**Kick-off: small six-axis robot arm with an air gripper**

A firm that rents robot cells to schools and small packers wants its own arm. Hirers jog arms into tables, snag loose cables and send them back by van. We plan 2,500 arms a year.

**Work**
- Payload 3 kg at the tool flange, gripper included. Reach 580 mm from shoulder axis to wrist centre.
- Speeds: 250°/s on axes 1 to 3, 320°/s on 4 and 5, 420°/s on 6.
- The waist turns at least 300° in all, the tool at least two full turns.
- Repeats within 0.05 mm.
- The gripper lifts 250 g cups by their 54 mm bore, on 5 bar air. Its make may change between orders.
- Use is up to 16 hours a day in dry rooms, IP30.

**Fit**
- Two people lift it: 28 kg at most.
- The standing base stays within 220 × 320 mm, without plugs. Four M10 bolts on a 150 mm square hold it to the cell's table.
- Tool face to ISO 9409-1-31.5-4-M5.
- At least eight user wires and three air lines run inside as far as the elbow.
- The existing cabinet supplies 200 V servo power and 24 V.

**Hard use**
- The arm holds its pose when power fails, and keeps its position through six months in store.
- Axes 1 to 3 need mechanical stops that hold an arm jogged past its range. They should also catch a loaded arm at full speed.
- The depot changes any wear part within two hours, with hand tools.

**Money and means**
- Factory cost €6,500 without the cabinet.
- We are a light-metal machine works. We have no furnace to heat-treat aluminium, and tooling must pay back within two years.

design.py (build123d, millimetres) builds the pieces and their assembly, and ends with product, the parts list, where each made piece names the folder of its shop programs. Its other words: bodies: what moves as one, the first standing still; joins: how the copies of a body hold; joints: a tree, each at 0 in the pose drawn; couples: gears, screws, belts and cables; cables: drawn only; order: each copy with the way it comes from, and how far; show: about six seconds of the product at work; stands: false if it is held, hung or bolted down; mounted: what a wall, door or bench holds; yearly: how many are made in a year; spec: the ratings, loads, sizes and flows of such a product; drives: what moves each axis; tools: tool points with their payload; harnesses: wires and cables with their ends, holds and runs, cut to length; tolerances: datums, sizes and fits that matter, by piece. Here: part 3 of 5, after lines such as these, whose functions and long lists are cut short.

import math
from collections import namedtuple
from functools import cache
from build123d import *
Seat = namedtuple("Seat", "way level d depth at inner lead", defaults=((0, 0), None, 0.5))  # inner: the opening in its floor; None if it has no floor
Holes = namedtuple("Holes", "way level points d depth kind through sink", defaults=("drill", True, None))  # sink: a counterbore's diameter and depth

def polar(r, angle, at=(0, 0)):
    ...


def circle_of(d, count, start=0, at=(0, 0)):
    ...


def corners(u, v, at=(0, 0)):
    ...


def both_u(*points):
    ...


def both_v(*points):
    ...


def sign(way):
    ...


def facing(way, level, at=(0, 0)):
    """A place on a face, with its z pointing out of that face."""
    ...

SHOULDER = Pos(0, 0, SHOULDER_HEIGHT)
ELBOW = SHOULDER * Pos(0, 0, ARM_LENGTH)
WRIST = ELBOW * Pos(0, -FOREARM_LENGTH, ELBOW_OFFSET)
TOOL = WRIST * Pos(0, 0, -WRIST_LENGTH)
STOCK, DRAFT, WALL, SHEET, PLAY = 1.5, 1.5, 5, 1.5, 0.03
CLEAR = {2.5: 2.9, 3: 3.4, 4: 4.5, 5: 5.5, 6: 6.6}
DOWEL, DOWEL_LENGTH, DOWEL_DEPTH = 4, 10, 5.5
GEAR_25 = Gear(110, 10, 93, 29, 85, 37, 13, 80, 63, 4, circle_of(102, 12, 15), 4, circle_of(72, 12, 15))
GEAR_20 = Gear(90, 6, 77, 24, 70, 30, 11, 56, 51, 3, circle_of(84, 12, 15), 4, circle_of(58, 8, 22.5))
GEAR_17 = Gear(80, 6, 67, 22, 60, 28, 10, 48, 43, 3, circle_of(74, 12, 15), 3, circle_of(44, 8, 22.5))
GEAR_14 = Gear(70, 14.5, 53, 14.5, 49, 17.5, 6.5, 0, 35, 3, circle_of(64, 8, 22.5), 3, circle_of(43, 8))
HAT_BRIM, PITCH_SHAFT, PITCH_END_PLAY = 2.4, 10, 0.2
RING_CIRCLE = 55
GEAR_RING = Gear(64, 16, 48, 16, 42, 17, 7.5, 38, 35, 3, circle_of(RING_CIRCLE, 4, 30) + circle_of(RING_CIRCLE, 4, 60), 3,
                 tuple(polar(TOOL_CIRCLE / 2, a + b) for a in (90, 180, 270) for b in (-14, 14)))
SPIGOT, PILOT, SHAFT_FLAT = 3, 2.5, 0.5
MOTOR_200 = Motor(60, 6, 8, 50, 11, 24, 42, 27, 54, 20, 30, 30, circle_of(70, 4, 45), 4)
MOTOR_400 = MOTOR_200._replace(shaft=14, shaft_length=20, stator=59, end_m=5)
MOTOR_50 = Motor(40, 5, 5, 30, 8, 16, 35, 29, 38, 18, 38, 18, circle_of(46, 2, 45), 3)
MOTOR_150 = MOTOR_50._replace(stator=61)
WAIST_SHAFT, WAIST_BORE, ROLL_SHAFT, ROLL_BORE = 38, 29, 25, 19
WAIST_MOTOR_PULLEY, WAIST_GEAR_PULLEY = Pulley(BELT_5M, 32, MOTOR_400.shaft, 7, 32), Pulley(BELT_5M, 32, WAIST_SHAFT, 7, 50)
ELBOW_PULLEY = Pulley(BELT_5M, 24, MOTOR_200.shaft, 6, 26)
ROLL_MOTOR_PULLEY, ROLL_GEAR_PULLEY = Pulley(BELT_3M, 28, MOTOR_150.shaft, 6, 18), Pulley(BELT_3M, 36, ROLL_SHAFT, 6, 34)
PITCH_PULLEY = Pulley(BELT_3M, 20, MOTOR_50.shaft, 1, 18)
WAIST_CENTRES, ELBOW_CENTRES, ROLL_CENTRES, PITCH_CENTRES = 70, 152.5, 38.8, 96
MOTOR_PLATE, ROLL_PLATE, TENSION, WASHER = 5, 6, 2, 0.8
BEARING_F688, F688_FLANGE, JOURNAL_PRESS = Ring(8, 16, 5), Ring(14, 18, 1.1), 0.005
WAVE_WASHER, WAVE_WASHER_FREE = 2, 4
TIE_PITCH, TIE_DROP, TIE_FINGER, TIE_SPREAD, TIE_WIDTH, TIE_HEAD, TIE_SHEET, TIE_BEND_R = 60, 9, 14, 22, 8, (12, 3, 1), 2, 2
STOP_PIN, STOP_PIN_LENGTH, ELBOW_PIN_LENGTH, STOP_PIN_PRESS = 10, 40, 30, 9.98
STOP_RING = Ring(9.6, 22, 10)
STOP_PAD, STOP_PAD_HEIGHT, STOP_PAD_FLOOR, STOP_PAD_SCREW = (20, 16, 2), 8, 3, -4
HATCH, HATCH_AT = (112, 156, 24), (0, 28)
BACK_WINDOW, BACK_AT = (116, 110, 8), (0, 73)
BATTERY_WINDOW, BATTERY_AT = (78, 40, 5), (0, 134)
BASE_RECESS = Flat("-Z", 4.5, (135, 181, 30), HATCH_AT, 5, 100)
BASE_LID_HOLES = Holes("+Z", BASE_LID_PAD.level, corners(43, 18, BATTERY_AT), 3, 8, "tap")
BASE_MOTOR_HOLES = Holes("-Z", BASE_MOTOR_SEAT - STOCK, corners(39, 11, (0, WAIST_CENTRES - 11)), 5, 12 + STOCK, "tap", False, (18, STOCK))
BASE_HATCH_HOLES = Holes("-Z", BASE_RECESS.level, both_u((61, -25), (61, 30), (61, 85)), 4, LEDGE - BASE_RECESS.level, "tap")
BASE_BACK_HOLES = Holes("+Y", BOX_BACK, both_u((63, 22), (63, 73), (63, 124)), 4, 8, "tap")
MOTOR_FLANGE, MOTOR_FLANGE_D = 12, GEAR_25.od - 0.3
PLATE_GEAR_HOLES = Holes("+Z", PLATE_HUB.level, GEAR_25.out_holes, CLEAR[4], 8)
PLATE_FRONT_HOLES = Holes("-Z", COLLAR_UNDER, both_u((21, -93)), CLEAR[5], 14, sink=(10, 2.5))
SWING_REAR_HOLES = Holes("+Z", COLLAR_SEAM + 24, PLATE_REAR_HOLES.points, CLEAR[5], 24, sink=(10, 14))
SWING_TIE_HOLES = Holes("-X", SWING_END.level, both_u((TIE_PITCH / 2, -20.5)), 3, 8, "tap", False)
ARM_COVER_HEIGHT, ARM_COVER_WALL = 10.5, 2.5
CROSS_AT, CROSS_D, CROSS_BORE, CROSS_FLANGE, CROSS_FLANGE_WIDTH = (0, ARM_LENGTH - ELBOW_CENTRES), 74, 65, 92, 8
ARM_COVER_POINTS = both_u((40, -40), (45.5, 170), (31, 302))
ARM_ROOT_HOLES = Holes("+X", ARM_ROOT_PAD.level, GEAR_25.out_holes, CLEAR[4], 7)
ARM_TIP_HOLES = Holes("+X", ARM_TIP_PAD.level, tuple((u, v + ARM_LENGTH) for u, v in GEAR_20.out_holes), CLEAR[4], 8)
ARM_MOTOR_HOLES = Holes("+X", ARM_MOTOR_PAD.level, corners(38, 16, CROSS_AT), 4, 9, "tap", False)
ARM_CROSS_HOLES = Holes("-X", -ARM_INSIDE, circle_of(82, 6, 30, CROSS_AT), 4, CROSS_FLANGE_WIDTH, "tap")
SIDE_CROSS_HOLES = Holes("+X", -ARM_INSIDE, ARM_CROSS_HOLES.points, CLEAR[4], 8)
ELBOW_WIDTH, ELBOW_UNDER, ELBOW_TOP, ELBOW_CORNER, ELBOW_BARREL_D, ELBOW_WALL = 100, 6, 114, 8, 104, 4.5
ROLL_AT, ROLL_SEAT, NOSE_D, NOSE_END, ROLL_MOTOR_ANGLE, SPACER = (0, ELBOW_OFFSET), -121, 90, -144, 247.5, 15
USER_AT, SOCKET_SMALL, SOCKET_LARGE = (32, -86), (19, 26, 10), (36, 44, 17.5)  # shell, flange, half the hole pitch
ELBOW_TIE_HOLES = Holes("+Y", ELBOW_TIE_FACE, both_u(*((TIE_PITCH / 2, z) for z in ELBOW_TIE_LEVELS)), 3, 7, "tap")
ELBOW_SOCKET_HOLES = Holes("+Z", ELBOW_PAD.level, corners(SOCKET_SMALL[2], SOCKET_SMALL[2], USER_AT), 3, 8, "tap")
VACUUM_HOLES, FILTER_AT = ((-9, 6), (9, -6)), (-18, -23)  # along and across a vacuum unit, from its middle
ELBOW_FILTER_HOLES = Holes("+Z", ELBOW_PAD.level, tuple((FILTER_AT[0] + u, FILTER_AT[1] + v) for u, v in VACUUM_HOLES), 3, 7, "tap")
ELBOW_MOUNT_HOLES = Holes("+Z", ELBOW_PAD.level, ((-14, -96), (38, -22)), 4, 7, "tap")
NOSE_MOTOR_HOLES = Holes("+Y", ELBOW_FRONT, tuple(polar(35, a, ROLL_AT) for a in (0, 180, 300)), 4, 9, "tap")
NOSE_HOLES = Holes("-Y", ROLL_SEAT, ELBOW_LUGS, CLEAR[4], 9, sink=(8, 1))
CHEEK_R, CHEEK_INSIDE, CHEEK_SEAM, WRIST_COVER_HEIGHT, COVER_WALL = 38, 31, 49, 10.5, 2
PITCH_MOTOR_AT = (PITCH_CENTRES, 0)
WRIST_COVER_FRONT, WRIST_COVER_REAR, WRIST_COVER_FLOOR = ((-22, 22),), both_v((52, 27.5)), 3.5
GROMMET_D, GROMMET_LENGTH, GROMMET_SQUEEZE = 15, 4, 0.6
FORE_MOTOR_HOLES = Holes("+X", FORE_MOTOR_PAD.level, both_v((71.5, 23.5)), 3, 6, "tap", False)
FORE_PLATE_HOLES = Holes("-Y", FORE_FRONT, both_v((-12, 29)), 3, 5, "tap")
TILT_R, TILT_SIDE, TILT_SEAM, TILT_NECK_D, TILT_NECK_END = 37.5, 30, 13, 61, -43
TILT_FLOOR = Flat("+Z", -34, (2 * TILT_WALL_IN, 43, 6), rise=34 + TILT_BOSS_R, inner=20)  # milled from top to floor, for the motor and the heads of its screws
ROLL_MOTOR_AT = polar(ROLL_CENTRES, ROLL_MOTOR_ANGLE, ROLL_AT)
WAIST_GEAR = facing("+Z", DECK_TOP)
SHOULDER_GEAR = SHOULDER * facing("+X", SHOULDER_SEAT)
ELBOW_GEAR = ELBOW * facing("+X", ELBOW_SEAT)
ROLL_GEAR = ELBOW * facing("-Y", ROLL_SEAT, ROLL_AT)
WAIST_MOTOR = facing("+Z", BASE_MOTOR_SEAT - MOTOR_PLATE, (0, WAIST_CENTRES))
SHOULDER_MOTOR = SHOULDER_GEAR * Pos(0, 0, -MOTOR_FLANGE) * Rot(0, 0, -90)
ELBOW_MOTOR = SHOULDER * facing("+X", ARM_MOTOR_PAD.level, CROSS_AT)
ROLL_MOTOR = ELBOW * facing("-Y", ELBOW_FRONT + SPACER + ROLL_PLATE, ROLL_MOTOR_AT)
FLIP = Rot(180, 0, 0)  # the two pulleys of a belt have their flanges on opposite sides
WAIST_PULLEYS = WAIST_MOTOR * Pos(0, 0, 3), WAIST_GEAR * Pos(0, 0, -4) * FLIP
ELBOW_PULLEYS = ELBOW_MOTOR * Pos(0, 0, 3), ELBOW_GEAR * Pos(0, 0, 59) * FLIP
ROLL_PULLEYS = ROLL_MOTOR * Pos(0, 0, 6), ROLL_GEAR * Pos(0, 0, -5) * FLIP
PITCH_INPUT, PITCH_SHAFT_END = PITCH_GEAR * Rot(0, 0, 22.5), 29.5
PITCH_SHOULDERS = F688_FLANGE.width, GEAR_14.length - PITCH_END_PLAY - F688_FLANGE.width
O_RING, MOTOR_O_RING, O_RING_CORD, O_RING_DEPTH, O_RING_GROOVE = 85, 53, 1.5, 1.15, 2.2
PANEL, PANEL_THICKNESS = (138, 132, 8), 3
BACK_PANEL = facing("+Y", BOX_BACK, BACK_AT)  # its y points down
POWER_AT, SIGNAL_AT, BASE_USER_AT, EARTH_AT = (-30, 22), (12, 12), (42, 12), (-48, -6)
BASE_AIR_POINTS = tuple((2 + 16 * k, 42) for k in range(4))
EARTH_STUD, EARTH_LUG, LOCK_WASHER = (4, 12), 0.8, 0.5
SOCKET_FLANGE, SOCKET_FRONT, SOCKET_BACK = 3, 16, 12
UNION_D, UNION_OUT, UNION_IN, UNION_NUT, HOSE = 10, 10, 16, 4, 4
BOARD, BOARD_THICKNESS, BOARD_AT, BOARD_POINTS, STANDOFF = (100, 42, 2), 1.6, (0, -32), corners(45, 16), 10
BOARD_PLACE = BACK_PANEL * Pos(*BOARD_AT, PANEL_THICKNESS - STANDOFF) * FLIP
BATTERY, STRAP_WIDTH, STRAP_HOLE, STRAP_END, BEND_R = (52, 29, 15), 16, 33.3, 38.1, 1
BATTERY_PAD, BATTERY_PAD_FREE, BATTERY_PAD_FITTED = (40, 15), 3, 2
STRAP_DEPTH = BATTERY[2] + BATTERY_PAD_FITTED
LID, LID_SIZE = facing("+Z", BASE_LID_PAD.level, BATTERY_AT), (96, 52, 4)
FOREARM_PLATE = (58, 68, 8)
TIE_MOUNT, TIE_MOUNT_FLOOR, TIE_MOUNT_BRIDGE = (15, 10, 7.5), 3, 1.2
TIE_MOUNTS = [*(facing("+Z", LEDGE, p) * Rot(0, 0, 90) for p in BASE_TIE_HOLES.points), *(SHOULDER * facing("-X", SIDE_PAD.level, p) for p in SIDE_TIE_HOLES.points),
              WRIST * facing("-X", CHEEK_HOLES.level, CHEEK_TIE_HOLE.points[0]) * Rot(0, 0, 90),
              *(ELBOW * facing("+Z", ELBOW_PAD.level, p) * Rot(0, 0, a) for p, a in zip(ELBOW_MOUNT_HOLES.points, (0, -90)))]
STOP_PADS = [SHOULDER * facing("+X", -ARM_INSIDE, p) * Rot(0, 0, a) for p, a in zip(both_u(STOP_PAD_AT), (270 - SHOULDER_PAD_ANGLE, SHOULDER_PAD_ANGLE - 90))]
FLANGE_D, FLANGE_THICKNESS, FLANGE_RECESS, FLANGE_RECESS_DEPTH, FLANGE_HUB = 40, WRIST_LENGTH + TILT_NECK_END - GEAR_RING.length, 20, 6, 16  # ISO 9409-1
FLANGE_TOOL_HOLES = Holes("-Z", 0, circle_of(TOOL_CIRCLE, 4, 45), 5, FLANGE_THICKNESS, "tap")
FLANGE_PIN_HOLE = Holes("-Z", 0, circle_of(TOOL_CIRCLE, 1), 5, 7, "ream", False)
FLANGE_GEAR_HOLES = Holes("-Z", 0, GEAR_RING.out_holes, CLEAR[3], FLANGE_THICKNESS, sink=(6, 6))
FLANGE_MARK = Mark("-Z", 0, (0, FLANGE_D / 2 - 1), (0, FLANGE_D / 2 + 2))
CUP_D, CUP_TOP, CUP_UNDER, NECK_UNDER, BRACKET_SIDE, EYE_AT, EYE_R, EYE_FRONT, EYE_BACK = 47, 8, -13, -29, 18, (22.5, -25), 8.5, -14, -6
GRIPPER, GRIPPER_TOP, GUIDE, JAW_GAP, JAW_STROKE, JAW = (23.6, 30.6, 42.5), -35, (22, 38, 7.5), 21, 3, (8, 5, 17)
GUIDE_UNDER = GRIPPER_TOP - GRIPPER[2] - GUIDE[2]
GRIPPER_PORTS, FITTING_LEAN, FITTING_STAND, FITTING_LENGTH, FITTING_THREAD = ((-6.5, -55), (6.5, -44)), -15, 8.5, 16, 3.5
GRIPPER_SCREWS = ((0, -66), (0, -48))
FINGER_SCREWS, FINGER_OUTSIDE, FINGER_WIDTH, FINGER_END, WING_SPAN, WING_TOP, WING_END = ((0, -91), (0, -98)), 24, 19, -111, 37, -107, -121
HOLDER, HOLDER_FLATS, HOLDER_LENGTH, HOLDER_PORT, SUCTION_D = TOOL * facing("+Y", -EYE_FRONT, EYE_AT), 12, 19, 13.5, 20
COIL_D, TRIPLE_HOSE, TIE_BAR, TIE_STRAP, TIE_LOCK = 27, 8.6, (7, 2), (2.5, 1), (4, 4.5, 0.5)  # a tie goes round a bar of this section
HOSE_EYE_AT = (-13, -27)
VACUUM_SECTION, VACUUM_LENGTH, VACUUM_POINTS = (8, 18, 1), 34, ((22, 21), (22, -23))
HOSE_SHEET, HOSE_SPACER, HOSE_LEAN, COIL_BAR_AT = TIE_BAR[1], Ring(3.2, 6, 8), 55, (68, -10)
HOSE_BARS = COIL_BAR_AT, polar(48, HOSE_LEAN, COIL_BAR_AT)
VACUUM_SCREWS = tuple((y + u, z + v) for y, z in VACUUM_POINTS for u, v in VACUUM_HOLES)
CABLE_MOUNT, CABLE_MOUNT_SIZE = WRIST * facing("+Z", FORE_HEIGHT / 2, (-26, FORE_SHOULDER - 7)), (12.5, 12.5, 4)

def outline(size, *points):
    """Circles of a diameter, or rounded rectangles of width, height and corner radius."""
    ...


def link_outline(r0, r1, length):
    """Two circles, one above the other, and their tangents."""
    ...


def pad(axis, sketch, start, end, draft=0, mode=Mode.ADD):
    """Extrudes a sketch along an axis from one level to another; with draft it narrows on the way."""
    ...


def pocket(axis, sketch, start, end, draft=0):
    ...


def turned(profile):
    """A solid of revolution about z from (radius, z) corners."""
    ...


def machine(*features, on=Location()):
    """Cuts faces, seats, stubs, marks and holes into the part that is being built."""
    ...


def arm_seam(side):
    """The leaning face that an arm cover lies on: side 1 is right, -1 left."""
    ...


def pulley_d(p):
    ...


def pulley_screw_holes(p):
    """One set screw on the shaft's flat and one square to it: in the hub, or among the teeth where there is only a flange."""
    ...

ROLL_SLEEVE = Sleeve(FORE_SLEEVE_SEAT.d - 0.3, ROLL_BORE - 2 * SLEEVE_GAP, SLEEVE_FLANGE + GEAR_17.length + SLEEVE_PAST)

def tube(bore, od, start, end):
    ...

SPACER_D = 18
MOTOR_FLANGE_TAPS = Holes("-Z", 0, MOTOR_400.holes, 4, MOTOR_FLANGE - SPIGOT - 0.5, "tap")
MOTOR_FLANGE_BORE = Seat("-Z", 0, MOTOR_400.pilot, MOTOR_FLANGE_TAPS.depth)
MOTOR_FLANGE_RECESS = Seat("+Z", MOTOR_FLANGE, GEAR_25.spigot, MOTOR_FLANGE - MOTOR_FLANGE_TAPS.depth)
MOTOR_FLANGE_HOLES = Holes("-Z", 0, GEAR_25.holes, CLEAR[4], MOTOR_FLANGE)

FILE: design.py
def make_motor_flange():
    with BuildPart() as part:
        pad("Z", outline(MOTOR_FLANGE_D), 0, MOTOR_FLANGE)
        chamfer(part.edges().sort_by(Axis.Z)[0], 0.5)
        machine(MOTOR_FLANGE_BORE, MOTOR_FLANGE_RECESS)
        add(tube(O_RING, O_RING + 2 * O_RING_GROOVE, MOTOR_FLANGE - O_RING_DEPTH, MOTOR_FLANGE), mode=Mode.SUBTRACT)
        add(tube(MOTOR_O_RING, MOTOR_O_RING + 2 * O_RING_GROOVE, 0, O_RING_DEPTH), mode=Mode.SUBTRACT)
        machine(MOTOR_FLANGE_TAPS, MOTOR_FLANGE_HOLES)  # thread lock seals the motor's four screws
    return part.part


def make_tool_flange():
    r, recess, hub, top = FLANGE_D / 2, FLANGE_RECESS / 2, FLANGE_HUB / 2, FLANGE_THICKNESS
    with BuildPart() as part:
        add(turned([(0, FLANGE_RECESS_DEPTH), (recess, FLANGE_RECESS_DEPTH), (recess, 0.5), (recess + 0.5, 0), (r - 0.5, 0), (r, 0.5), (r, top),
                    (hub, top), (hub, top + PILOT - 0.5), (hub - 0.5, top + PILOT), (0, top + PILOT)]))
        machine(FLANGE_TOOL_HOLES, FLANGE_PIN_HOLE, FLANGE_GEAR_HOLES, FLANGE_MARK)
    return part.part


# ---------------------------------------------------------------- plates and brackets
Plate = namedtuple("Plate", "blank thickness holes")  # the blank is laser cut; the holes are drilled and tapped


def plate(p):
    with BuildPart() as part:
        extrude(p.blank(), p.thickness)
        machine(*p.holes)
    return part.part


def motor_blank(motor, size, at, slots, angle):
    """A motor plate: the motor's pilot, and slots along the belt to tension it."""
    with BuildSketch() as sketch:
        add(outline(size, at))
        Circle(motor.pilot / 2 + 0.2, mode=Mode.SUBTRACT)
        with Locations(*slots.points):
            SlotCenterToCenter(TENSION, CLEAR[slots.d] + 0.2, angle, mode=Mode.SUBTRACT)
    return sketch.sketch


def about(holes, centre):
    return holes._replace(points=tuple((u - centre[0], v - centre[1]) for u, v in holes.points))


def waist_motor_blank():
    return motor_blank(MOTOR_400, (94, 64, 6), (0, 0), about(BASE_MOTOR_HOLES, (0, WAIST_CENTRES)), 90)


def elbow_motor_blank():
    return motor_blank(MOTOR_200, (90, 64, 6), (0, 0), about(ARM_MOTOR_HOLES, CROSS_AT), 90)


def pitch_motor_blank():
    return motor_blank(MOTOR_50, (52, 55, 5), (-4, 0), about(FORE_MOTOR_HOLES, PITCH_MOTOR_AT), 0)


def roll_motor_blank():
    """Leads the motor's heat through three wide spacers into the roll housing, at under 1 K/W; the cable sleeve passes through its notch."""
    gear, notch = polar(-ROLL_CENTRES, ROLL_MOTOR_ANGLE), ROLL_SLEEVE.od + 7
    half, top, foot = ELBOW_WIDTH / 2 - ELBOW_WALL - 1.5, SPACER_D / 2, -56
    with BuildSketch() as sketch:
        with Locations(gear):
            Polygon((-34, foot), (8, foot), (28, -37), (half, -8), (half, top), (-half, top), (-half, -38), align=None)
            with Locations((0, top)):
                SlotCenterToCenter(2 * top, notch, 90, mode=Mode.SUBTRACT)
        fillet([v for v in sketch.vertices() if math.dist((v.X, v.Y), gear) > notch / 2 + 1], 5)
        Circle(MOTOR_150.pilot / 2 + 0.2, mode=Mode.SUBTRACT)
        with Locations(*about(NOSE_MOTOR_HOLES, ROLL_MOTOR_AT).points):
            SlotCenterToCenter(TENSION, CLEAR[4] + 0.2, ROLL_MOTOR_ANGLE, mode=Mode.SUBTRACT)
    return sketch.sketch


def lid_blank(size, *holes):
    with BuildSketch() as sketch:
        add(outline(size))
        for d, points in holes:
            add(outline(d, *points), mode=Mode.SUBTRACT)
    return sketch.sketch


def bottom_blank():
    return lid_blank(tuple(v - 1 for v in BASE_RECESS.size), (CLEAR[4], about(BASE_HATCH_HOLES, HATCH_AT).points))


def battery_lid_blank():
    return lid_blank(LID_SIZE, (CLEAR[3], about(BASE_LID_HOLES, BATTERY_AT).points + both_u((STRAP_HOLE, 0))))


def forearm_blank():
    return lid_blank(FOREARM_PLATE, (CLEAR[3], FORE_PLATE_HOLES.points))


def hose_blank():
    """A prong under each vacuum unit, and behind them two pairs of slots for ties."""
    front, half = VACUUM_POINTS[0][0] - VACUUM_LENGTH / 2 + 3, 34
    with BuildSketch() as sketch:
        Polygon((front, -half), (63, -half), (108, 30), (93, 41), (82, half), (front, half), (front, 11), (46, 11), (46, -13), (front, -13), align=None)
        fillet(sketch.vertices(), 4)
        add(outline(CLEAR[3], *WRIST_COVER_REAR), mode=Mode.SUBTRACT)
        with Locations(*(polar(side * (TIE_BAR[0] / 2 + 1), HOSE_LEAN + 90, at) for at in HOSE_BARS for side in (-1, 1))):
            SlotCenterToCenter(TIE_STRAP[0] + 0.5, 2, HOSE_LEAN, mode=Mode.SUBTRACT)
    return sketch.sketch


def connector_blank():
    return lid_blank(PANEL, (CLEAR[4], about(BASE_BACK_HOLES, BACK_AT).points), (SOCKET_LARGE[0] + 0.5, [POWER_AT]), (SOCKET_SMALL[0] + 0.5, [SIGNAL_AT, BASE_USER_AT]))


def motor_taps(motor, thickness=MOTOR_PLATE):
    return [Holes("+Z", thickness, motor.holes, 4, thickness, "tap")]


SOCKET_SCREWS = tuple(p for at, (_, _, half) in ((POWER_AT, SOCKET_LARGE), (SIGNAL_AT, SOCKET_SMALL), (BASE_USER_AT, SOCKET_SMALL)) for p in corners(half, half, at))
STANDOFF_POINTS, STANDOFF_D = tuple((u + BOARD_AT[0], v + BOARD_AT[1]) for u, v in BOARD_POINTS), 4.2
WAIST_MOTOR_PLATE = Plate(waist_motor_blank, MOTOR_PLATE, motor_taps(MOTOR_400))
ELBOW_MOTOR_PLATE = Plate(elbow_motor_blank, MOTOR_PLATE, motor_taps(MOTOR_200))
ROLL_MOTOR_PLATE = Plate(roll_motor_blank, ROLL_PLATE, motor_taps(MOTOR_150, ROLL_PLATE))
PITCH_MOTOR_PLATE = Plate(pitch_motor_blank, MOTOR_PLATE, motor_taps(MOTOR_50))
BOTTOM_PLATE, BATTERY_LID, WINDOW_PLATE = Plate(bottom_blank, SHEET, []), Plate(battery_lid_blank, SHEET, []), Plate(forearm_blank, SHEET, [])
HOSE_PLATE = Plate(hose_blank, HOSE_SHEET, [Holes("+Z", HOSE_SHEET, VACUUM_SCREWS, 3, HOSE_SHEET, "tap")])
CONNECTOR_PLATE = Plate(connector_blank, PANEL_THICKNESS, [
    Holes("+Z", PANEL_THICKNESS, points, d, PANEL_THICKNESS, kind) for points, d, kind in
    ((SOCKET_SCREWS, 3, "tap"), (BASE_AIR_POINTS, UNION_D, "tap"), ((EARTH_AT,), EARTH_STUD[0], "drill"), (STANDOFF_POINTS, STANDOFF_D, "drill"))])


def make_waist_motor_plate():
    return plate(WAIST_MOTOR_PLATE)


def make_elbow_motor_plate():
    return plate(ELBOW_MOTOR_PLATE)


def make_roll_motor_plate():
    return plate(ROLL_MOTOR_PLATE)


def make_pitch_motor_plate():
    return plate(PITCH_MOTOR_PLATE)


def make_bottom_plate():
    return plate(BOTTOM_PLATE)


def make_battery_lid():
    return plate(BATTERY_LID)


def make_forearm_plate():
    return plate(WINDOW_PLATE)


def make_hose_plate():
    return plate(HOSE_PLATE)


def make_connector_plate():
    return plate(CONNECTOR_PLATE)


def tie_bar():
    return lid_blank((TIE_PITCH + 10, TIE_WIDTH, 2), (CLEAR[3], both_u((TIE_PITCH / 2, 0))))


def make_tie_bracket():
    """A bar on two screws, with a finger bent back for each harness; their heads keep the ties on."""
    with BuildPart() as part:
        extrude(tie_bar(), TIE_SHEET)
        with BuildSketch(Plane.YZ.offset(-TIE_SPREAD / 2), Plane.YZ.offset(TIE_SPREAD / 2)) as finger:
            Polygon((0, 0), (TIE_DROP - TIE_SHEET, 0), (TIE_DROP - TIE_SHEET, -TIE_FINGER), (TIE_DROP, -TIE_FINGER), (TIE_DROP, TIE_SHEET), (0, TIE_SHEET), align=None)
            fillet(finger.vertices().sort_by_distance((TIE_DROP, TIE_SHEET))[0], TIE_BEND_R + TIE_SHEET)
            fillet(finger.vertices().sort_by_distance((TIE_DROP - TIE_SHEET, 0))[0], TIE_BEND_R)
        extrude(amount=TIE_WIDTH / 2, both=True)
        pad("Y", outline(TIE_HEAD, *both_u((TIE_SPREAD / 2, TIE_HEAD[1] / 2 - TIE_FINGER))), TIE_DROP - TIE_SHEET, TIE_DROP)
    return part.part


def make_battery_strap():
    x, z = BATTERY[0] / 2, STRAP_DEPTH
    with BuildPart() as part:
        with BuildSketch(Plane.XZ) as hat:
            Polygon((0, -z), (0, -z - SHEET), (x + SHEET, -z - SHEET), (x + SHEET, -SHEET), (STRAP_END, -SHEET), (STRAP_END, 0), (x, 0), (x, -z), align=None)
            for corner, r in (((x, -z), BEND_R), ((x + SHEET, -SHEET), BEND_R), ((x + SHEET, -z - SHEET), BEND_R + SHEET), ((x, 0), BEND_R + SHEET)):
                fillet(hat.vertices().sort_by_distance(corner)[0], r)
            mirror(about=Plane.YZ)
        extrude(amount=STRAP_WIDTH / 2, both=True)
        pocket("Z", outline(STANDOFF_D, *both_u((STRAP_HOLE, 0))), 0, -SHEET)
    return part.part


def make_encoder_board():
    with BuildPart() as part:
        extrude(lid_blank(BOARD, (3.2, BOARD_POINTS)), BOARD_THICKNESS)
    return part.part


# ---------------------------------------------------------------- gripper tooling
ADAPTER_GRIP = 8

def make_gripper_adapter():
    side, front, foot = GRIPPER[0] / 2, GRIPPER[1] / 2 + 0.2, GRIPPER_TOP - GRIPPER[2] + 0.5
    with BuildSketch() as ear:
        with Locations(EYE_AT):
            Circle(EYE_R)
        Polygon((side, EYE_AT[1] + EYE_R), (side, -62), (BRACKET_SIDE, -62), (23, -47), polar(EYE_R, -25, EYE_AT), (EYE_AT[0], EYE_AT[1] + EYE_R), align=None)
    with BuildPart() as part:
        pad("Z", outline(CUP_D), CUP_UNDER, CUP_TOP)
        fillet(part.edges().sort_by(Axis.Z)[0], 1.5)
        pad("Z", outline((30, 28, 5), (BRACKET_SIDE - 15, 0)), CUP_UNDER, NECK_UNDER)
        fillet(part.faces().sort_by(Axis.Z)[0].edges(), 3)
        pad("Z", outline((BRACKET_SIDE - side, 2 * front + 4, 1), ((BRACKET_SIDE + side) / 2, 0)), CUP_UNDER - 20, foot)
        pad("Z", outline((BRACKET_SIDE - side, 26), ((BRACKET_SIDE + side) / 2, 0)), CUP_UNDER, foot)
        pad("Z", outline((10, 3, 1), (BRACKET_SIDE - 5, -front - 1.5)), -53, foot)  # lip that squares the gripper
        pad("Y", ear.sketch, EYE_FRONT, EYE_BACK)
        pad("Y", ear.sketch, -EYE_BACK, -EYE_FRONT)  # second rib
        pad("Y", outline(HOLDER_FLATS + 1, EYE_AT), EYE_BACK, -EYE_BACK)
        pocket("Y", outline(CLEAR[6], EYE_AT), EYE_FRONT, -EYE_FRONT)
        pad("Z", outline((12, TIE_BAR[0] + 10, 2), (HOSE_EYE_AT[0], HOSE_EYE_AT[1] + 5)), CUP_UNDER, CUP_UNDER + TIE_BAR[1])  # eye for the hoses' tie
        pocket("Z", outline((3.5, 2), (HOSE_EYE_AT[0], HOSE_EYE_AT[1] + TIE_BAR[0] / 2 + 1)), CUP_UNDER, CUP_UNDER + TIE_BAR[1])
        pocket("Z", outline(1.6, (0, CUP_D / 2)), 0, CUP_TOP)  # repeats the zero mark that it covers
        machine(Seat("+Z", CUP_TOP, FLANGE_D + 0.3, CUP_TOP))
        pocket("Z", outline(CLEAR[5], *FLANGE_TOOL_HOLES.points), 0, -ADAPTER_GRIP)
        pocket("Z", outline(9.2, *FLANGE_TOOL_HOLES.points), -ADAPTER_GRIP, foot)
        pocket("Z", outline(FLANGE_PIN_HOLE.d + 0.3, *FLANGE_PIN_HOLE.points), 0, -5)
        pocket("X", outline(CLEAR[4], *GRIPPER_SCREWS), side, BRACKET_SIDE)
    return part.part


FINGER_BACK, FINGER_SEAT, FINGER_WALL = JAW_GAP / 2 + JAW[1], FINGER_OUTSIDE - 3, 2
LOBE_STEP, LOBE_GAP = 2, (11, 0.5)


def finger_shape(inset):
    """A block over the jaw, and under it two lobes that spread in a cup of 53 to 55 bore; z = 0 lies on the jaw."""
    top, height = GUIDE_UNDER - 1, FINGER_OUTSIDE - FINGER_BACK - inset
    with BuildSketch() as wing:
        with Locations((0, WING_END + inset)):
            Rectangle(WING_SPAN - 2 * inset, WING_TOP - WING_END - 2 * inset, align=(Align.CENTER, Align.MIN))
        fillet(wing.vertices().group_by(Axis.Y)[-1], 11 - inset)
    with BuildPart() as shape:
        pad("Z", outline((FINGER_WIDTH - 2 * inset, top - FINGER_END - 2 * inset, 3.5 - inset), (0, (top + FINGER_END) / 2)), 0, height, DRAFT)
        fillet(shape.faces().sort_by(Axis.Z)[-1].edges(), 2.5 - inset)
        with BuildPart() as lobes:
            pad("Z", wing.sketch, 0, height - LOBE_STEP, DRAFT)
            fillet(lobes.faces().sort_by(Axis.Z)[-1].edges(), 1.5 - inset / 2)
    return shape.part


@cache
def finger_skin():
    with BuildPart() as skin:
        add(finger_shape(0))
        lobes = FINGER_OUTSIDE - FINGER_BACK - LOBE_STEP
        pocket("Z", outline((LOBE_GAP[0], 2 * (FINGER_END - WING_END) - 1, 1), (0, WING_END)), lobes, lobes - LOBE_GAP[1], 20)
        pocket("Z", outline(6.2, *FINGER_SCREWS), FINGER_OUTSIDE - FINGER_BACK, FINGER_SEAT - FINGER_BACK, DRAFT)
        pocket("Z", outline(CLEAR[3] + 0.2, *FINGER_SCREWS), FINGER_SEAT - FINGER_BACK, 0, 1)
    return skin.part


@cache
def finger_room():
    with BuildPart() as room:
        add(finger_shape(FINGER_WALL))
        pocket("Z", outline((WING_SPAN, FINGER_WALL), (0, FINGER_END + FINGER_WALL)), FINGER_OUTSIDE - FINGER_BACK, 0, DRAFT)
        pocket("Z", outline((JAW[0] + 1.5, 2 * JAW[2] + 1, 4), (0, GUIDE_UNDER)), FINGER_OUTSIDE - FINGER_BACK, 0, DRAFT)
    return room.part


def make_gripper_finger():
    with BuildPart() as part:
        add(finger_skin())
        add(finger_room(), mode=Mode.SUBTRACT)  # cored from behind
    return part.part


# ---------------------------------------------------------------- bought drives
def gear_housing(g, shaft):
    """Circular spline with the outer ring of the crossed roller bearing."""
    back, out, cup, hole = -SPIGOT * bool(g.spigot), g.out / 2 + 0.03, g.cup / 2 + 0.05, shaft / 2 + 0.03
    spigot, rim, step = ((g.spigot or g.od) - PLAY) / 2, (g.od - PLAY) / 2, g.length - g.hub - 0.05
    with BuildPart() as part:
        add(turned([(hole, back), (spigot, back), (spigot, 0), (rim, 0), (rim, g.flange), (g.neck / 2, g.flange), (g.neck / 2, g.neck_top),
                    (out, g.neck_top), (out, step), (cup, step), (cup, back + 1.5), (hole, back + 1.5)]))
        pocket("Z", outline(CLEAR[g.m], *g.holes), 0, g.flange)
    return part.part


def gear_output(g, shaft):
    """Flexspline cup on the output flange."""
    mouth, out, cup, hole, step = 2 - SPIGOT * bool(g.spigot), (g.out - PLAY) / 2, g.cup / 2, shaft / 2 + 0.03, g.length - g.hub
    with BuildPart() as part:
        add(turned([(cup - 1, mouth), (cup, mouth), (cup, step), (out, step), (out, g.length - 0.5), (out - 0.5, g.length),
                    (hole + 0.5, g.length), (hole, g.length - 0.5), (hole, step), (cup - 1, step)]))
        pocket("Z", outline(g.out_m, *g.out_holes), g.length, step + 0.5)
    return part.part


def shaft_flat(d, start, end):
    pocket("Z", outline((4, d), (d / 2 - SHAFT_FLAT + 2, 0)), start, end)


def wave_generator(g, shaft, start, end, bore=0, flat=None):
    cam = 2.5 - SPIGOT * bool(g.spigot)
    with BuildPart() as part:
        add(tube(bore, shaft - 0.01, start, end))
        add(tube(bore, g.cup - 2.1, cam, cam + g.cup / 7))
        if flat:
            shaft_flat(shaft, *flat)
    return part.part


def hub_generator(g, hub, motor, tip, floor):
    """A wave generator that sits on the flat of its motor's shaft, under an end screw."""
    with BuildPart() as part:
        add(wave_generator(g, hub, 0.5 - SPIGOT, tip + floor, CLEAR[motor.end_m]))
        pocket("Z", outline(motor.shaft) - outline((4, motor.shaft), (motor.shaft / 2 - SHAFT_FLAT + 2, 0)), -SPIGOT, tip)
    return part.part


SHOULDER_HUB, SHOULDER_TIP, FLANGE_TIP = 24, MOTOR_400.shaft_length - MOTOR_FLANGE, MOTOR_50.shaft_length + TILT_NECK_END - TILT_FLOOR.level
SEAL_CAP_WIDTH, SEAL_CAP_SQUEEZE = 7, 0.3


def make_waist_gear_housing():
    return gear_housing(GEAR_25, WAIST_SHAFT)


def make_waist_flexspline():
    return gear_output(GEAR_25, WAIST_SHAFT)


def make_waist_wave_generator():
    return wave_generator(GEAR_25, WAIST_SHAFT, -21, GEAR_25.length - 1, WAIST_BORE, (-21, -4))


def make_shoulder_gear_housing():
    return gear_housing(GEAR_25, SHOULDER_HUB)


def make_shoulder_flexspline():
    return gear_output(GEAR_25, SHOULDER_HUB)


def make_shoulder_wave_generator():
    return hub_generator(GEAR_25, SHOULDER_HUB, MOTOR_400, SHOULDER_TIP, 4)


def make_sealing_cap():
    """Shuts the shoulder gear's grease in, once the shaft's screw is tight; drawn at its free size."""
    r = (SHOULDER_HUB + SEAL_CAP_SQUEEZE) / 2
    return turned([(0, 0), (0, -1.5), (r - 2, -1.5), (r - 2, -SEAL_CAP_WIDTH), (r - 0.6, -SEAL_CAP_WIDTH), (r, 1 - SEAL_CAP_WIDTH), (r, 0)])


def make_elbow_gear_housing():
    return gear_housing(GEAR_20, MOTOR_200.shaft)


def make_elbow_flexspline():
    return gear_output(GEAR_20, MOTOR_200.shaft)


def make_elbow_wave_generator():
    return wave_generator(GEAR_20, MOTOR_200.shaft, -SPIGOT, 59, flat=(43, 59))


def make_roll_gear_housing():
    return gear_housing(GEAR_17, ROLL_SHAFT)


def make_roll_flexspline():
    return gear_output(GEAR_17, ROLL_SHAFT)


def make_roll_wave_generator():
    return wave_generator(GEAR_17, ROLL_SHAFT, -18, GEAR_17.length - 1, ROLL_BORE, (-18, -4))


def make_pitch_gear_housing():
    """Circular spline in the inner ring of the crossed roller bearing; the forearm holds it."""
    g = GEAR_14
    teeth, race, out, back = g.cup / 2 + 0.05, g.neck / 2 - 0.05, (g.out - PLAY) / 2, HAT_BRIM + 0.05
    with BuildPart() as part:
        add(turned([(teeth, back), (race, back), (race, g.neck_top), (out, g.neck_top), (out, g.length - 0.3), (out - 0.3, g.length), (teeth, g.length)]))
        pocket("Z", outline(g.out_m, *g.out_holes), g.length, g.length - g.hub + 0.5)
    return part.part


def make_pitch_flexspline():
    """A hat whose brim is clamped under the outer ring; it turns the tilt housing."""
    g = GEAR_14
    cup, rim, mouth = g.cup / 2, (g.od - PLAY) / 2, g.length - 2
    with BuildPart() as part:
        add(turned([(cup - 1, 0), (rim - 0.3, 0), (rim, 0.3), (rim, g.flange), (g.neck / 2, g.flange), (g.neck / 2, HAT_BRIM), (cup, HAT_BRIM), (cup, mouth), (cup - 1, mouth)]))
        pocket("Z", outline(CLEAR[g.m], *g.holes), 0, g.flange)
    return part.part


def make_pitch_wave_generator():
    """Its shaft has a shoulder for each bearing, and a flat for the pulley."""
    g, (rear, front), width = GEAR_14, PITCH_SHOULDERS, BEARING_F688.width
    with BuildPart() as part:
        pad("Z", outline(PITCH_SHAFT), rear, front)
        pad("Z", outline(g.cup - 2.1), g.length - 2.5, g.length - 2.5 - g.cup / 7)
        pad("Z", outline(BEARING_F688.bore + JOURNAL_PRESS), rear - width + 0.3, front + width)
        pad("Z", outline(PITCH_PULLEY.bore - 0.01), front, PITCH_SHAFT_END)
        shaft_flat(PITCH_PULLEY.bore, front + width + 0.5, PITCH_SHAFT_END)
    return part.part


def make_flange_gear_housing():
    """The black ring under the wrist: three discs, held together by four screws of its own."""
    with BuildPart() as part:
        add(gear_housing(GEAR_RING, FLANGE_HUB))
        add([tube(GEAR_RING.od - 1, GEAR_RING.od + 1, z, z + 0.5) for z in (4, 10)], mode=Mode.SUBTRACT)
        pad("Z", outline(5.5, *circle_of(RING_CIRCLE, 4)), GEAR_RING.flange, GEAR_RING.flange + 3)
        pocket("Z", outline((4, GEAR_RING.od), (TILT_SIDE + 2.5, 0)), 0, 10.5)
        pocket("Z", outline(1.4, (0, -GEAR_RING.od / 2)), 0, GEAR_RING.flange)  # carries the zero mark of axis 6 down to the flange
    return part.part


def make_flange_flexspline():
    return gear_output(GEAR_RING, FLANGE_HUB)


def make_flange_wave_generator():
    return hub_generator(GEAR_RING, FLANGE_HUB, MOTOR_50, FLANGE_TIP, 2)


Port = namedtuple("Port", "at size length way")  # a motor's socket: the middle of its mouth, its section, and the way its plug leaves along z
POWER_PORT = {MOTOR_400: Port((-9, 21.5, -100), (9, 9), 9, -1), MOTOR_200: Port((-9, 21.5, -86), (9, 9), 10, -1),
              MOTOR_150: Port((-11, 21.5, -94), (9, 9), 9, -1), MOTOR_50: Port((-9, 21.9, -66), (9, 8), 8, 1)}
ENCODER_PORT = {MOTOR_400: Port((7, 18.5, -99), (13.5, 6), 5, -1), MOTOR_200: Port((7, 18.5, -88), (13.5, 6), 7, -1),
                MOTOR_150: Port((6, 22, -109), (13.5, 6), 7, -1), MOTOR_50: Port((6, 22, -72), (13.5, 6), 7, 1)}


def motor_socket(port):
    x, y, z = port.at
    pad("Z", outline((port.size[0], port.size[1] + 2), (x, y - 1)), z, z - port.way * port.length)
    pocket("Z", outline((port.size[0] - 1.6, port.size[1] - 1.6), (x, y)), z, z - port.way * (port.length - 2))


def motor_stator(m):
    brake = -m.flange - m.stator
    with BuildSketch() as stack:
        RegularPolygon(m.side / 2 - 1, 8, major_radius=False, rotation=22.5)
    with BuildPart() as part:
        pad("Z", outline((m.side, m.side, m.corner)), 0, -m.flange)
        pad("Z", outline(m.pilot - PLAY), 0, PILOT)
        pad("Z", stack.sketch, -m.flange, brake)
        pad("Z", outline(m.brake_d), brake, brake - m.brake)
        motor_socket(POWER_PORT[m])
        pocket("Z", outline(CLEAR[4], *m.holes), 0, -m.flange)
        pocket("Z", outline(m.shaft + 0.05), PILOT, brake)
        pocket("Z", outline(m.rotor_d + 1), -m.flange - 1, brake + 4)
        pocket("Z", outline(m.brake_d - 4), brake, brake - m.brake)
        pocket("Z", outline(m.encoder_d), brake - m.brake, brake - m.brake - m.encoder)
    return part.part


def motor_rotor(m):
    brake = -m.flange - m.stator
    with BuildPart() as part:
        pad("Z", outline(m.shaft - 0.01), m.shaft_length, brake - m.brake - m.encoder / 2)
        chamfer(part.edges().sort_by(Axis.Z)[-1], 0.3)
        pad("Z", outline(m.rotor_d), -m.flange - 1.1, brake + 4.1)
        shaft_flat(m.shaft, PILOT, m.shaft_length)
        pocket("Z", outline(m.end_m), m.shaft_length, m.shaft_length - 2.5 * m.end_m)
    return part.part


def motor_brake(m):
    brake = -m.flange - m.stator
    return tube(m.shaft + 0.1, m.brake_d - 4, brake - m.brake, brake)


def motor_encoder(m):
    start = -m.flange - m.stator - m.brake
    with BuildPart() as part:
        pad("Z", outline(m.encoder_d), start, start - m.encoder)
        fillet(part.edges().sort_by(Axis.Z)[0], 2)
        motor_socket(ENCODER_PORT[m])
        pocket("Z", outline(m.shaft + 1), start, start - m.encoder / 2 - 1)
    return part.part


def make_arm_motor():
    return motor_stator(MOTOR_400)


def make_arm_motor_rotor():
    return motor_rotor(MOTOR_400)


def make_arm_motor_brake():
    return motor_brake(MOTOR_400)


def make_arm_motor_encoder():
    return motor_encoder(MOTOR_400)


def make_elbow_motor():
    return motor_stator(MOTOR_200)


def make_elbow_motor_rotor():
    return motor_rotor(MOTOR_200)


def make_elbow_motor_brake():
    return motor_brake(MOTOR_200)


def make_elbow_motor_encoder():
    return motor_encoder(MOTOR_200)


def make_roll_motor():
    return motor_stator(MOTOR_150)


def make_roll_motor_rotor():
    return motor_rotor(MOTOR_150)


def make_roll_motor_brake():
    return motor_brake(MOTOR_150)


def make_roll_motor_encoder():
    return motor_encoder(MOTOR_150)


def make_wrist_motor():
    return motor_stator(MOTOR_50)


def make_wrist_motor_rotor():
    return motor_rotor(MOTOR_50)


def make_wrist_motor_brake():
    return motor_brake(MOTOR_50)


def make_wrist_motor_encoder():
    return motor_encoder(MOTOR_50)


def belt(p, q, centres):
    """A toothed belt from the motor's pulley along y; its teeth are left off"""
    r0, r1, back = pulley_d(p) / 2, pulley_d(q) / 2, p.belt.back
    with BuildPart() as part:
        pad("Z", link_outline(r0 + back, r1 + back, centres) - link_outline(r0, r1, centres), p.hub + 0.5, p.hub + 0.5 + p.belt.width)
    return part.part


def make_waist_belt():
    return belt(WAIST_MOTOR_PULLEY, WAIST_GEAR_PULLEY, WAIST_CENTRES)


def make_elbow_belt():
    return belt(ELBOW_PULLEY, ELBOW_PULLEY, ELBOW_CENTRES)


def make_roll_belt():
    return belt(ROLL_MOTOR_PULLEY, ROLL_GEAR_PULLEY, ROLL_CENTRES)


def make_pitch_belt():
    return belt(PITCH_PULLEY, PITCH_PULLEY, PITCH_CENTRES)


def race(b):
    return b.bore + 0.32 * (b.od - b.bore)


def inner_ring(b):
    """The inner ring, with the row of balls as a band round it"""
    with BuildPart() as part:
        add([tube(b.bore, race(b), 0, b.width), tube(b.bore, b.od + b.bore - race(b), 0.3 * b.width, 0.7 * b.width)])
    return part.part


def outer_ring(b):
    with BuildPart() as part:
        add(tube(race(b) + 0.1, b.od, 0, b.width))
        chamfer(part.edges().filter_by(GeomType.CIRCLE).sort_by(SortBy.RADIUS)[-2:], 0.3)
        add(tube(b.bore, b.od + b.bore - race(b) + 0.06, 0.3 * b.width - 0.03, 0.7 * b.width + 0.03), mode=Mode.SUBTRACT)
    return part.part


def flanged_ring(b, flange):
    with BuildPart() as part:
        add([outer_ring(b), tube(flange.bore, flange.od, 0, flange.width)])
    return part.part


def wave_washer(b):
    """Drawn flat, as it lies pressed behind the bearing's outer ring"""
    return tube(b.od - 6, b.od - 0.6, b.width, b.width + WAVE_WASHER)


def o_ring(bore, cord=O_RING_CORD):
    with BuildPart() as part:
        Torus((bore + cord) / 2, cord / 2)
    return part.part


# ---------------------------------------------------------------- other bought parts
HEADS = {"ISO4762": {2.5: (4.5, 2.5, 2), 3: (5.5, 3, 2.5), 4: (7, 4, 3), 5: (8.5, 5, 4)}, "ISO7380": {3: (5.7, 1.65, 2), 4: (7.6, 2.2, 2.5)}, "ISO4026": {3: (3, 0, 1.5), 4: (4, 0, 2)}}
SEMS_WASHERS = {3: (7, 0.5), 4: (9, WASHER), 5: (10, 1)}  # ISO 10644


@cache
def screw(standard, d, length):
    if standard == "SEMS":
        across_washer, washer = SEMS_WASHERS[d]
        with BuildPart() as part:
            add([Pos(0, 0, washer) * screw("ISO4762", d, length), tube(0, across_washer, 0, washer)])
        return part.part
    across_head, height, key = HEADS[standard][d]
    r, tip = across_head / 2, 0.12 * d
    head = {"ISO4762": [(r, 0), (r, 0.9 * height), (0.9 * r, height)], "ISO7380": [(r, 0), (r, 0.15 * height), (0.9 * r, 0.4 * height), (0.45 * r, height)], "ISO4026": []}
    with BuildPart() as part:
        add(turned([(0, -length), (d / 2 - tip, -length), (d / 2, tip - length), (d / 2, 0), *head[standard], (0, height)]))
        with BuildSketch(Plane.XY.offset(height)):
            RegularPolygon(key / 2, 6, major_radius=False)
        extrude(amount=-0.55 * (height or d), mode=Mode.SUBTRACT)
    return part.part


def dowel(d):
    with BuildPart() as part:
        pad("Z", outline(d), 0, DOWEL_LENGTH)
        chamfer(part.edges().filter_by(GeomType.CIRCLE), d / 10)
    return part.part


def make_standoff():
    return tube(3, STANDOFF_D, 0, STANDOFF)


def grommet(bore):
    """A flanged plug, drawn at its free size."""
    r, lip = (GROMMET_D + GROMMET_SQUEEZE) / 2, GROMMET_D / 2 + 1.5
    return turned([(bore / 2, 0), (r - 0.6, 0), (r, 0.6), (r, GROMMET_LENGTH), (lip, GROMMET_LENGTH), (lip, GROMMET_LENGTH + 1), (bore / 2 + 1, GROMMET_LENGTH + 1), (bore / 2, GROMMET_LENGTH)])


def make_clinch_nut():
    return turned([(1.5, -0.9), (STANDOFF_D / 2, -0.9), (STANDOFF_D / 2, 0), (3.15, 0), (3.15, 1.5), (1.5, 1.5)])


def stop_pin(length):
    """ISO 8735, with its M6 pulling thread outward."""
    with BuildPart() as part:
        pad("Z", outline(STOP_PIN), 0, length)
        chamfer(part.edges().filter_by(GeomType.CIRCLE), 0.6)
        pocket("Z", outline(5), length, length - 10)
    return part.part


def make_stop_ring():
    return tube(STOP_RING.bore, STOP_RING.od, 0, STOP_RING.width)


def make_tie_mount():
    length, width, height = TIE_MOUNT
    with BuildPart() as part:
        pad("Z", outline((length, width, 2)), 0, height)
        pocket("Z", outline(CLEAR[4]), 0, height)
        pocket("Z", outline(8), TIE_MOUNT_FLOOR, height)
        pocket("X", outline((4, 1.6), (0, height - TIE_MOUNT_BRIDGE - 0.8)), -length, length)
    return part.part


def make_battery_pack():
    length, width, height = BATTERY
    with BuildPart() as part:
        pad("X", outline((width, height, 7), (0, height / 2 - STRAP_DEPTH)), 1 - length / 2, length / 2 - 1)
    return part.part


def make_battery_pad():
    with BuildPart() as part:
        pad("Z", outline(BATTERY_PAD), 0, -BATTERY_PAD_FREE)
    return part.part


def panel_socket(shell, flange, half):
    with BuildPart() as part:
        extrude(lid_blank((flange, flange, 3), (3.2, corners(half, half))), SOCKET_FLANGE)
        pad("Z", outline(shell), -SOCKET_BACK, SOCKET_FRONT)
        pocket("Z", outline(shell - 3), SOCKET_FRONT, SOCKET_FLANGE + 3)
    return part.part


def make_power_socket():
    return panel_socket(*SOCKET_LARGE)


def make_signal_socket():
    return panel_socket(*SOCKET_SMALL)


BOOT_PATH = ((0, 0, 40), (-3, 0, 58), (-12, 0, 75))


def make_user_plug():
    with BuildPart() as part:
        add(turned([(0, 6), (7.9, 6), (7.9, SOCKET_FRONT), (9.5, SOCKET_FRONT), (9.5, 7), (11, 7), (11, 24), (0, 24)]))
    return part.part


def make_plug_boot():
    with BuildPart() as part:
        add(turned([(0, 24), (13, 24), (13.5, 26), (13, 37), (14, 39), (13.5, 42), (9, 47), (0, 47)]))
        with BuildLine() as path:
            ThreePointArc(*BOOT_PATH)
        with BuildSketch(Plane(path.line @ 0, z_dir=path.line % 0)):
            Circle(8.5)
        sweep(path=path.line)
    return part.part


def hexagon(flats):
    with BuildSketch() as sketch:
        RegularPolygon(flats / 2, 6, major_radius=False)
    return sketch.sketch


def make_earth_nut():
    with BuildPart() as part:
        pad("Z", hexagon(7) - outline(EARTH_STUD[0]), 0, 3.2)
    return part.part


def make_air_union():
    with BuildPart() as part:
        pad("Z", outline(UNION_D), -UNION_IN, UNION_OUT - 2)
        pad("Z", hexagon(12), 0, 4)
        pad("Z", outline(8), 0, UNION_OUT)
        pocket("Z", outline(HOSE), -UNION_IN, UNION_OUT)
    return part.part


def make_union_nut():
    with BuildPart() as part:
        pad("Z", hexagon(12) - outline(UNION_D), 0, UNION_NUT)
    return part.part


def air_elbow(stem, length):
    with BuildPart() as part:
        pad("Z", outline(stem), -length, 0)
        pad("Z", hexagon(7), 0, 3)
        pad("Z", outline(7), 3, FITTING_STAND)
        add(facing("+Y", 0, (0, FITTING_STAND)) * turned([(0, -4), (2.5, -4), (4, -1.5), (4, 4), (4.4, 4.5), (4.4, 13), (3, 13), (3, 14.5), (4.2, 14.5),
                                                         (4.2, FITTING_LENGTH), (HOSE / 2, FITTING_LENGTH), (HOSE / 2, 4), (0, 4)]))
        pocket("Z", outline(2), -length, FITTING_STAND)
        pocket("Y", outline(2.4, (0, FITTING_STAND)), -1, 4)
    return part.part


HOLDER_SCREW, HOLDER_THREAD, BARB_D, BARB_LENGTH = (6, 35), 8, 6, 5


def make_holder_screw():
    d, length = HOLDER_SCREW
    with BuildPart() as part:
        add(turned([(0, -length), (d / 2 - 0.7, -length), (d / 2, 0.7 - length), (d / 2, 0), (d, 0), (d, 3.6), (0, 3.6)]))
        fillet(part.edges().sort_by(Axis.Z)[-1], 2.5)
        pocket("Z", outline((1.6, 3 * d)), 2.2, 3.6)
    return part.part


def make_cup_holder():
    end = HOLDER_LENGTH + BARB_LENGTH
    with BuildPart() as part:
        pad("Z", hexagon(HOLDER_FLATS), 0, HOLDER_LENGTH)
        pad("Z", outline(BARB_D), HOLDER_LENGTH, end)
        pocket("Z", outline(HOLDER_SCREW[0]), 0, HOLDER_THREAD)
        pocket("Y", outline(5, (0, HOLDER_PORT)), -HOLDER_FLATS / 2, 0)
        pocket("Z", outline(2.5), HOLDER_PORT, end)
    return part.part


def make_suction_cup():
    r, bore = SUCTION_D / 2, BARB_D / 2 - 0.2
    return turned([(bore, 0), (5, 0), (5, BARB_LENGTH + 1), (r, 10.3), (r, 11), (r - 0.5, 11), (3, BARB_LENGTH + 2.5), (1.5, BARB_LENGTH + 2.5), (1.5, BARB_LENGTH), (bore, BARB_LENGTH)])


def vacuum_unit():
    """A flat in-line unit with push-in ports at both ends, and two holes for its screws."""
    end = VACUUM_LENGTH / 2
    with BuildPart() as part:
        pad("Z", outline(VACUUM_SECTION), 3 - end, end - 3)
        pad("Z", outline(7.5), -end, end)
        pocket("Z", outline(HOSE), -end, end)
        pocket("X", outline(CLEAR[3], *((v, -u) for u, v in VACUUM_HOLES)), -VACUUM_SECTION[0], VACUUM_SECTION[0])
    return part.part


def make_adhesive_mount():
    length, width, height = CABLE_MOUNT_SIZE
    with BuildPart() as part:
        pad("Z", outline((length, width, 2)), 0, 1.2)
        pad("Z", outline((TIE_BAR[0], TIE_BAR[0], 1)), 0, height)
        pocket("X", outline((3, 1.2), (0, height - TIE_BAR[1] - 0.6)), -length, length)
    return part.part


def cable_tie(bundle, bar=TIE_BAR):
    """Drawn tight round a bundle along z and the bar under it, and cut off."""
    r, (width, thickness) = bundle / 2, TIE_STRAP
    u, v = bar[0] / 2, -r - bar[1]
    touch = polar(r, 2 * math.degrees(math.atan2(u, r)) - 90)
    with BuildSketch() as loop:
        Circle(r)
        Polygon((-u, -r), (-u, v), (u, v), (u, -r), touch, (-touch[0], touch[1]), align=None)
    with BuildPart() as part:
        pad("Z", offset(loop.sketch, thickness, mode=Mode.PRIVATE), -width / 2, width / 2)
        pad("Z", outline(TIE_LOCK, (0, r + TIE_LOCK[1] / 2)), -width, width)
        pocket("Z", loop.sketch, -width, width)
    return part.part


SLIDER = (11, 8, 4)


def make_gripper_body():
    width, depth, length = GRIPPER
    with BuildPart() as part:
        pad("Z", outline((width, depth, 1.5)), GRIPPER_TOP, GRIPPER_TOP - length)
        pocket("Z", outline((4, 6), *both_v((0, depth / 2))), GRIPPER_TOP - 28, GRIPPER_TOP - length)  # grooves for the piston's switches
        pad("Z", outline(GUIDE[:2]), GRIPPER_TOP - length, GUIDE_UNDER)
        pocket("Y", outline((SLIDER[0] + 0.06, SLIDER[2] + 0.06), (0, GUIDE_UNDER + 1.5 + SLIDER[2] / 2)), -GUIDE[1], GUIDE[1])
        pocket("Y", outline((JAW[0] + 0.4, 4), (0, GUIDE_UNDER)), -GUIDE[1], GUIDE[1])
        pocket("X", outline(4, *GRIPPER_SCREWS), width / 2, width / 2 - 7)
        pocket("Y", outline(5, *GRIPPER_PORTS), -depth / 2, 5 - depth / 2)
    return part.part


def make_gripper_jaw():
    with BuildPart() as part:
        pad("Z", outline(SLIDER[:2], (0, -(JAW_GAP + SLIDER[1]) / 2)), GUIDE_UNDER + 1.5, GUIDE_UNDER + 1.5 + SLIDER[2])
        pad("Z", outline(JAW[:2], (0, -(JAW_GAP + JAW[1]) / 2)), GUIDE_UNDER + 1.5, GUIDE_UNDER - JAW[2])
        pocket("Y", outline(3, *FINGER_SCREWS), 0, -FINGER_OUTSIDE)
    return part.part


# ---------------------------------------------------------------- screws: what they fasten, their piece, their body and their places
def seats(frame, level, points):
    return [frame * Pos(u, v, level) for u, v in points]


def heads(frame, holes, above=0):
    """Screw heads over a set of holes: in their counterbores, or on what lies above their face."""
    return [frame * facing(holes.way, holes.level, p) * Pos(0, 0, above - (holes.sink[1] if holes.sink else 0)) for p in holes.points]


def motor_heads(frame, motor):
    return [seat * FLIP for seat in seats(frame, -motor.flange, motor.holes)]


def set_screws(group, body, frame, p):
    """A pulley's two set screws, each as a group of its own."""
    d, length = p.belt.set_screw
    return {name: (f"Set screw M{d}x{length}", body, [frame * facing(hole.way, 0, hole.points[0]) * Pos(0, 0, p.bore / 2 - flat + length)])
            for name, hole, flat in zip((group, f"{group}, second"), pulley_screw_holes(p), (SHAFT_FLAT, 0))}


ARM_COVERS = [SHOULDER * arm_seam(side) for side in (1, -1)]
WRIST_COVERS = [WRIST * facing(way, sign(way) * CHEEK_SEAM) for way in ("+X", "-X")]
JAWS = [TOOL, TOOL * Rot(0, 0, 180)]
# Cap screws are 12.9 with a zinc flake coat (ISO 10683). In cast threads they are tightened to 1.4 N m (M3), 3.2 N m (M4) and 6 N m (M5), two thirds at most of what strips them.
# The gears' output screws bear on the castings through hardened washers, at 1.4 N m (M3) and 4 N m (M4): 115 MPa at most.
# Washers bridge the slots of all four motor plates, so that the belts stay as they are tensioned.
# Set screws, and all screws that clamp metal, take thread lock; the tool flange is bedded in flange sealant, and so shuts its gear.
# Screws that clamp plastics have a nylon patch instead; on the covers they are tightened to 0.15 N m.
SCREWS = {
    "waist gear": ("Screw M4x18", "base", seats(WAIST_GEAR, GEAR_25.flange, GEAR_25.holes)),
    "waist motor": ("Screw M4x12", "base", motor_heads(WAIST_MOTOR, MOTOR_400)),
    "waist motor plate": ("Sems screw M5x16", "base", heads(Pos(), BASE_MOTOR_HOLES, MOTOR_PLATE)),
    **set_screws("waist motor pulley", "waist rotor", WAIST_PULLEYS[0], WAIST_MOTOR_PULLEY),
    **set_screws("waist gear pulley", "waist input", WAIST_PULLEYS[1], WAIST_GEAR_PULLEY),
    "base ties": ("Button screw M4x8", "base", [mount * Pos(0, 0, TIE_MOUNT_FLOOR) for mount in TIE_MOUNTS[:2]]),
    "bottom plate": ("Button screw M4x8", "base", heads(Pos(), BASE_HATCH_HOLES, SHEET)),
    "connector plate": ("Screw M4x10", "base", heads(Pos(), BASE_BACK_HOLES, PANEL_THICKNESS)),
    "sockets": ("Screw M3x6", "base", seats(BACK_PANEL, PANEL_THICKNESS + SOCKET_FLANGE, SOCKET_SCREWS)),
    "board": ("Screw M3x8", "base", seats(BOARD_PLACE, BOARD_THICKNESS, BOARD_POINTS)),
    "battery strap": ("Button screw M3x6", "base", seats(LID, SHEET, both_u((STRAP_HOLE, 0)))),
    "battery lid": ("Screw M3x8", "base", heads(Pos(), BASE_LID_HOLES, SHEET)),
    "swing plate": ("Sems screw M4x16", "swing", heads(SHOULDER, PLATE_GEAR_HOLES)),
    "swing front": ("Screw M5x20", "swing", heads(SHOULDER, PLATE_FRONT_HOLES)),
    "swing rear": ("Screw M5x20", "swing", heads(SHOULDER, SWING_REAR_HOLES)),
    "shoulder motor": ("Screw M4x16", "swing", motor_heads(SHOULDER_MOTOR, MOTOR_400)),
    "shoulder shaft": ("Screw M5x12", "shoulder rotor", [SHOULDER_GEAR * Pos(0, 0, SHOULDER_TIP + 4)]),
    "shoulder gear": ("Screw M4x30", "swing", seats(SHOULDER_GEAR, GEAR_25.flange, GEAR_25.holes)),
    "shoulder tie": ("Button screw M3x6", "swing", heads(SHOULDER, SWING_TIE_HOLES, TIE_SHEET)),
    "arm root": ("Sems screw M4x16", "lower arm", heads(SHOULDER, ARM_ROOT_HOLES)),
    "arm tip": ("Sems screw M4x16", "lower arm", heads(SHOULDER, ARM_TIP_HOLES)),
    "arm plate": ("Screw M4x16", "lower arm", heads(SHOULDER, ARM_CROSS_HOLES, SIDE_CROSS_HOLES.depth)),
    "stop pads": ("Button screw M4x8", "lower arm", [place * Pos(STOP_PAD_SCREW, 0, STOP_PAD_FLOOR) for place in STOP_PADS]),
    "arm ties": ("Button screw M4x8", "lower arm", [mount * Pos(0, 0, TIE_MOUNT_FLOOR) for mount in TIE_MOUNTS[2:4]]),
    "elbow motor": ("Screw M4x12", "lower arm", motor_heads(ELBOW_MOTOR, MOTOR_200)),
    "elbow motor plate": ("Sems screw M4x12", "lower arm", heads(SHOULDER, ARM_MOTOR_HOLES, MOTOR_PLATE)),
    **set_screws("elbow motor pulley", "elbow rotor", ELBOW_PULLEYS[0], ELBOW_PULLEY),
    **set_screws("elbow gear pulley", "elbow input", ELBOW_PULLEYS[1], ELBOW_PULLEY),
    "right arm cover": ("Screw M3x8", "lower arm", seats(ARM_COVERS[0], ARM_COVER_WALL, ARM_COVER_POINTS)),
    "left arm cover": ("Screw M3x8", "lower arm", seats(ARM_COVERS[1], ARM_COVER_WALL, ARM_COVER_POINTS)),
    "elbow gear": ("Screw M3x12", "upper arm", seats(ELBOW_GEAR, GEAR_20.flange, GEAR_20.holes)),
    "roll gear": ("Screw M3x12", "upper arm", seats(ROLL_GEAR, GEAR_17.flange, GEAR_17.holes)),

    "roll motor": ("Screw M4x12", "upper arm", motor_heads(ROLL_MOTOR, MOTOR_150)),
    "roll motor plate": ("Screw M4x30", "upper arm", heads(ELBOW, NOSE_MOTOR_HOLES, SPACER + ROLL_PLATE + WASHER)),
    **set_screws("roll motor pulley", "roll rotor", ROLL_PULLEYS[0], ROLL_MOTOR_PULLEY),
    **set_screws("roll gear pulley", "roll input", ROLL_PULLEYS[1], ROLL_GEAR_PULLEY),
    "roll housing": ("Screw M4x16", "upper arm", heads(ELBOW, NOSE_HOLES)),
    "elbow ties": ("Button screw M3x6", "upper arm", heads(ELBOW, ELBOW_TIE_HOLES, TIE_SHEET)),
    "user socket": ("Screw M3x8", "upper arm", heads(ELBOW, ELBOW_SOCKET_HOLES, SOCKET_FLANGE)),
    "hose mounts": ("Button screw M4x8", "upper arm", heads(ELBOW, ELBOW_MOUNT_HOLES, TIE_MOUNT_FLOOR)),
    "vacuum filter": ("Screw M3x14", "upper arm", heads(ELBOW, ELBOW_FILTER_HOLES, VACUUM_SECTION[0])),
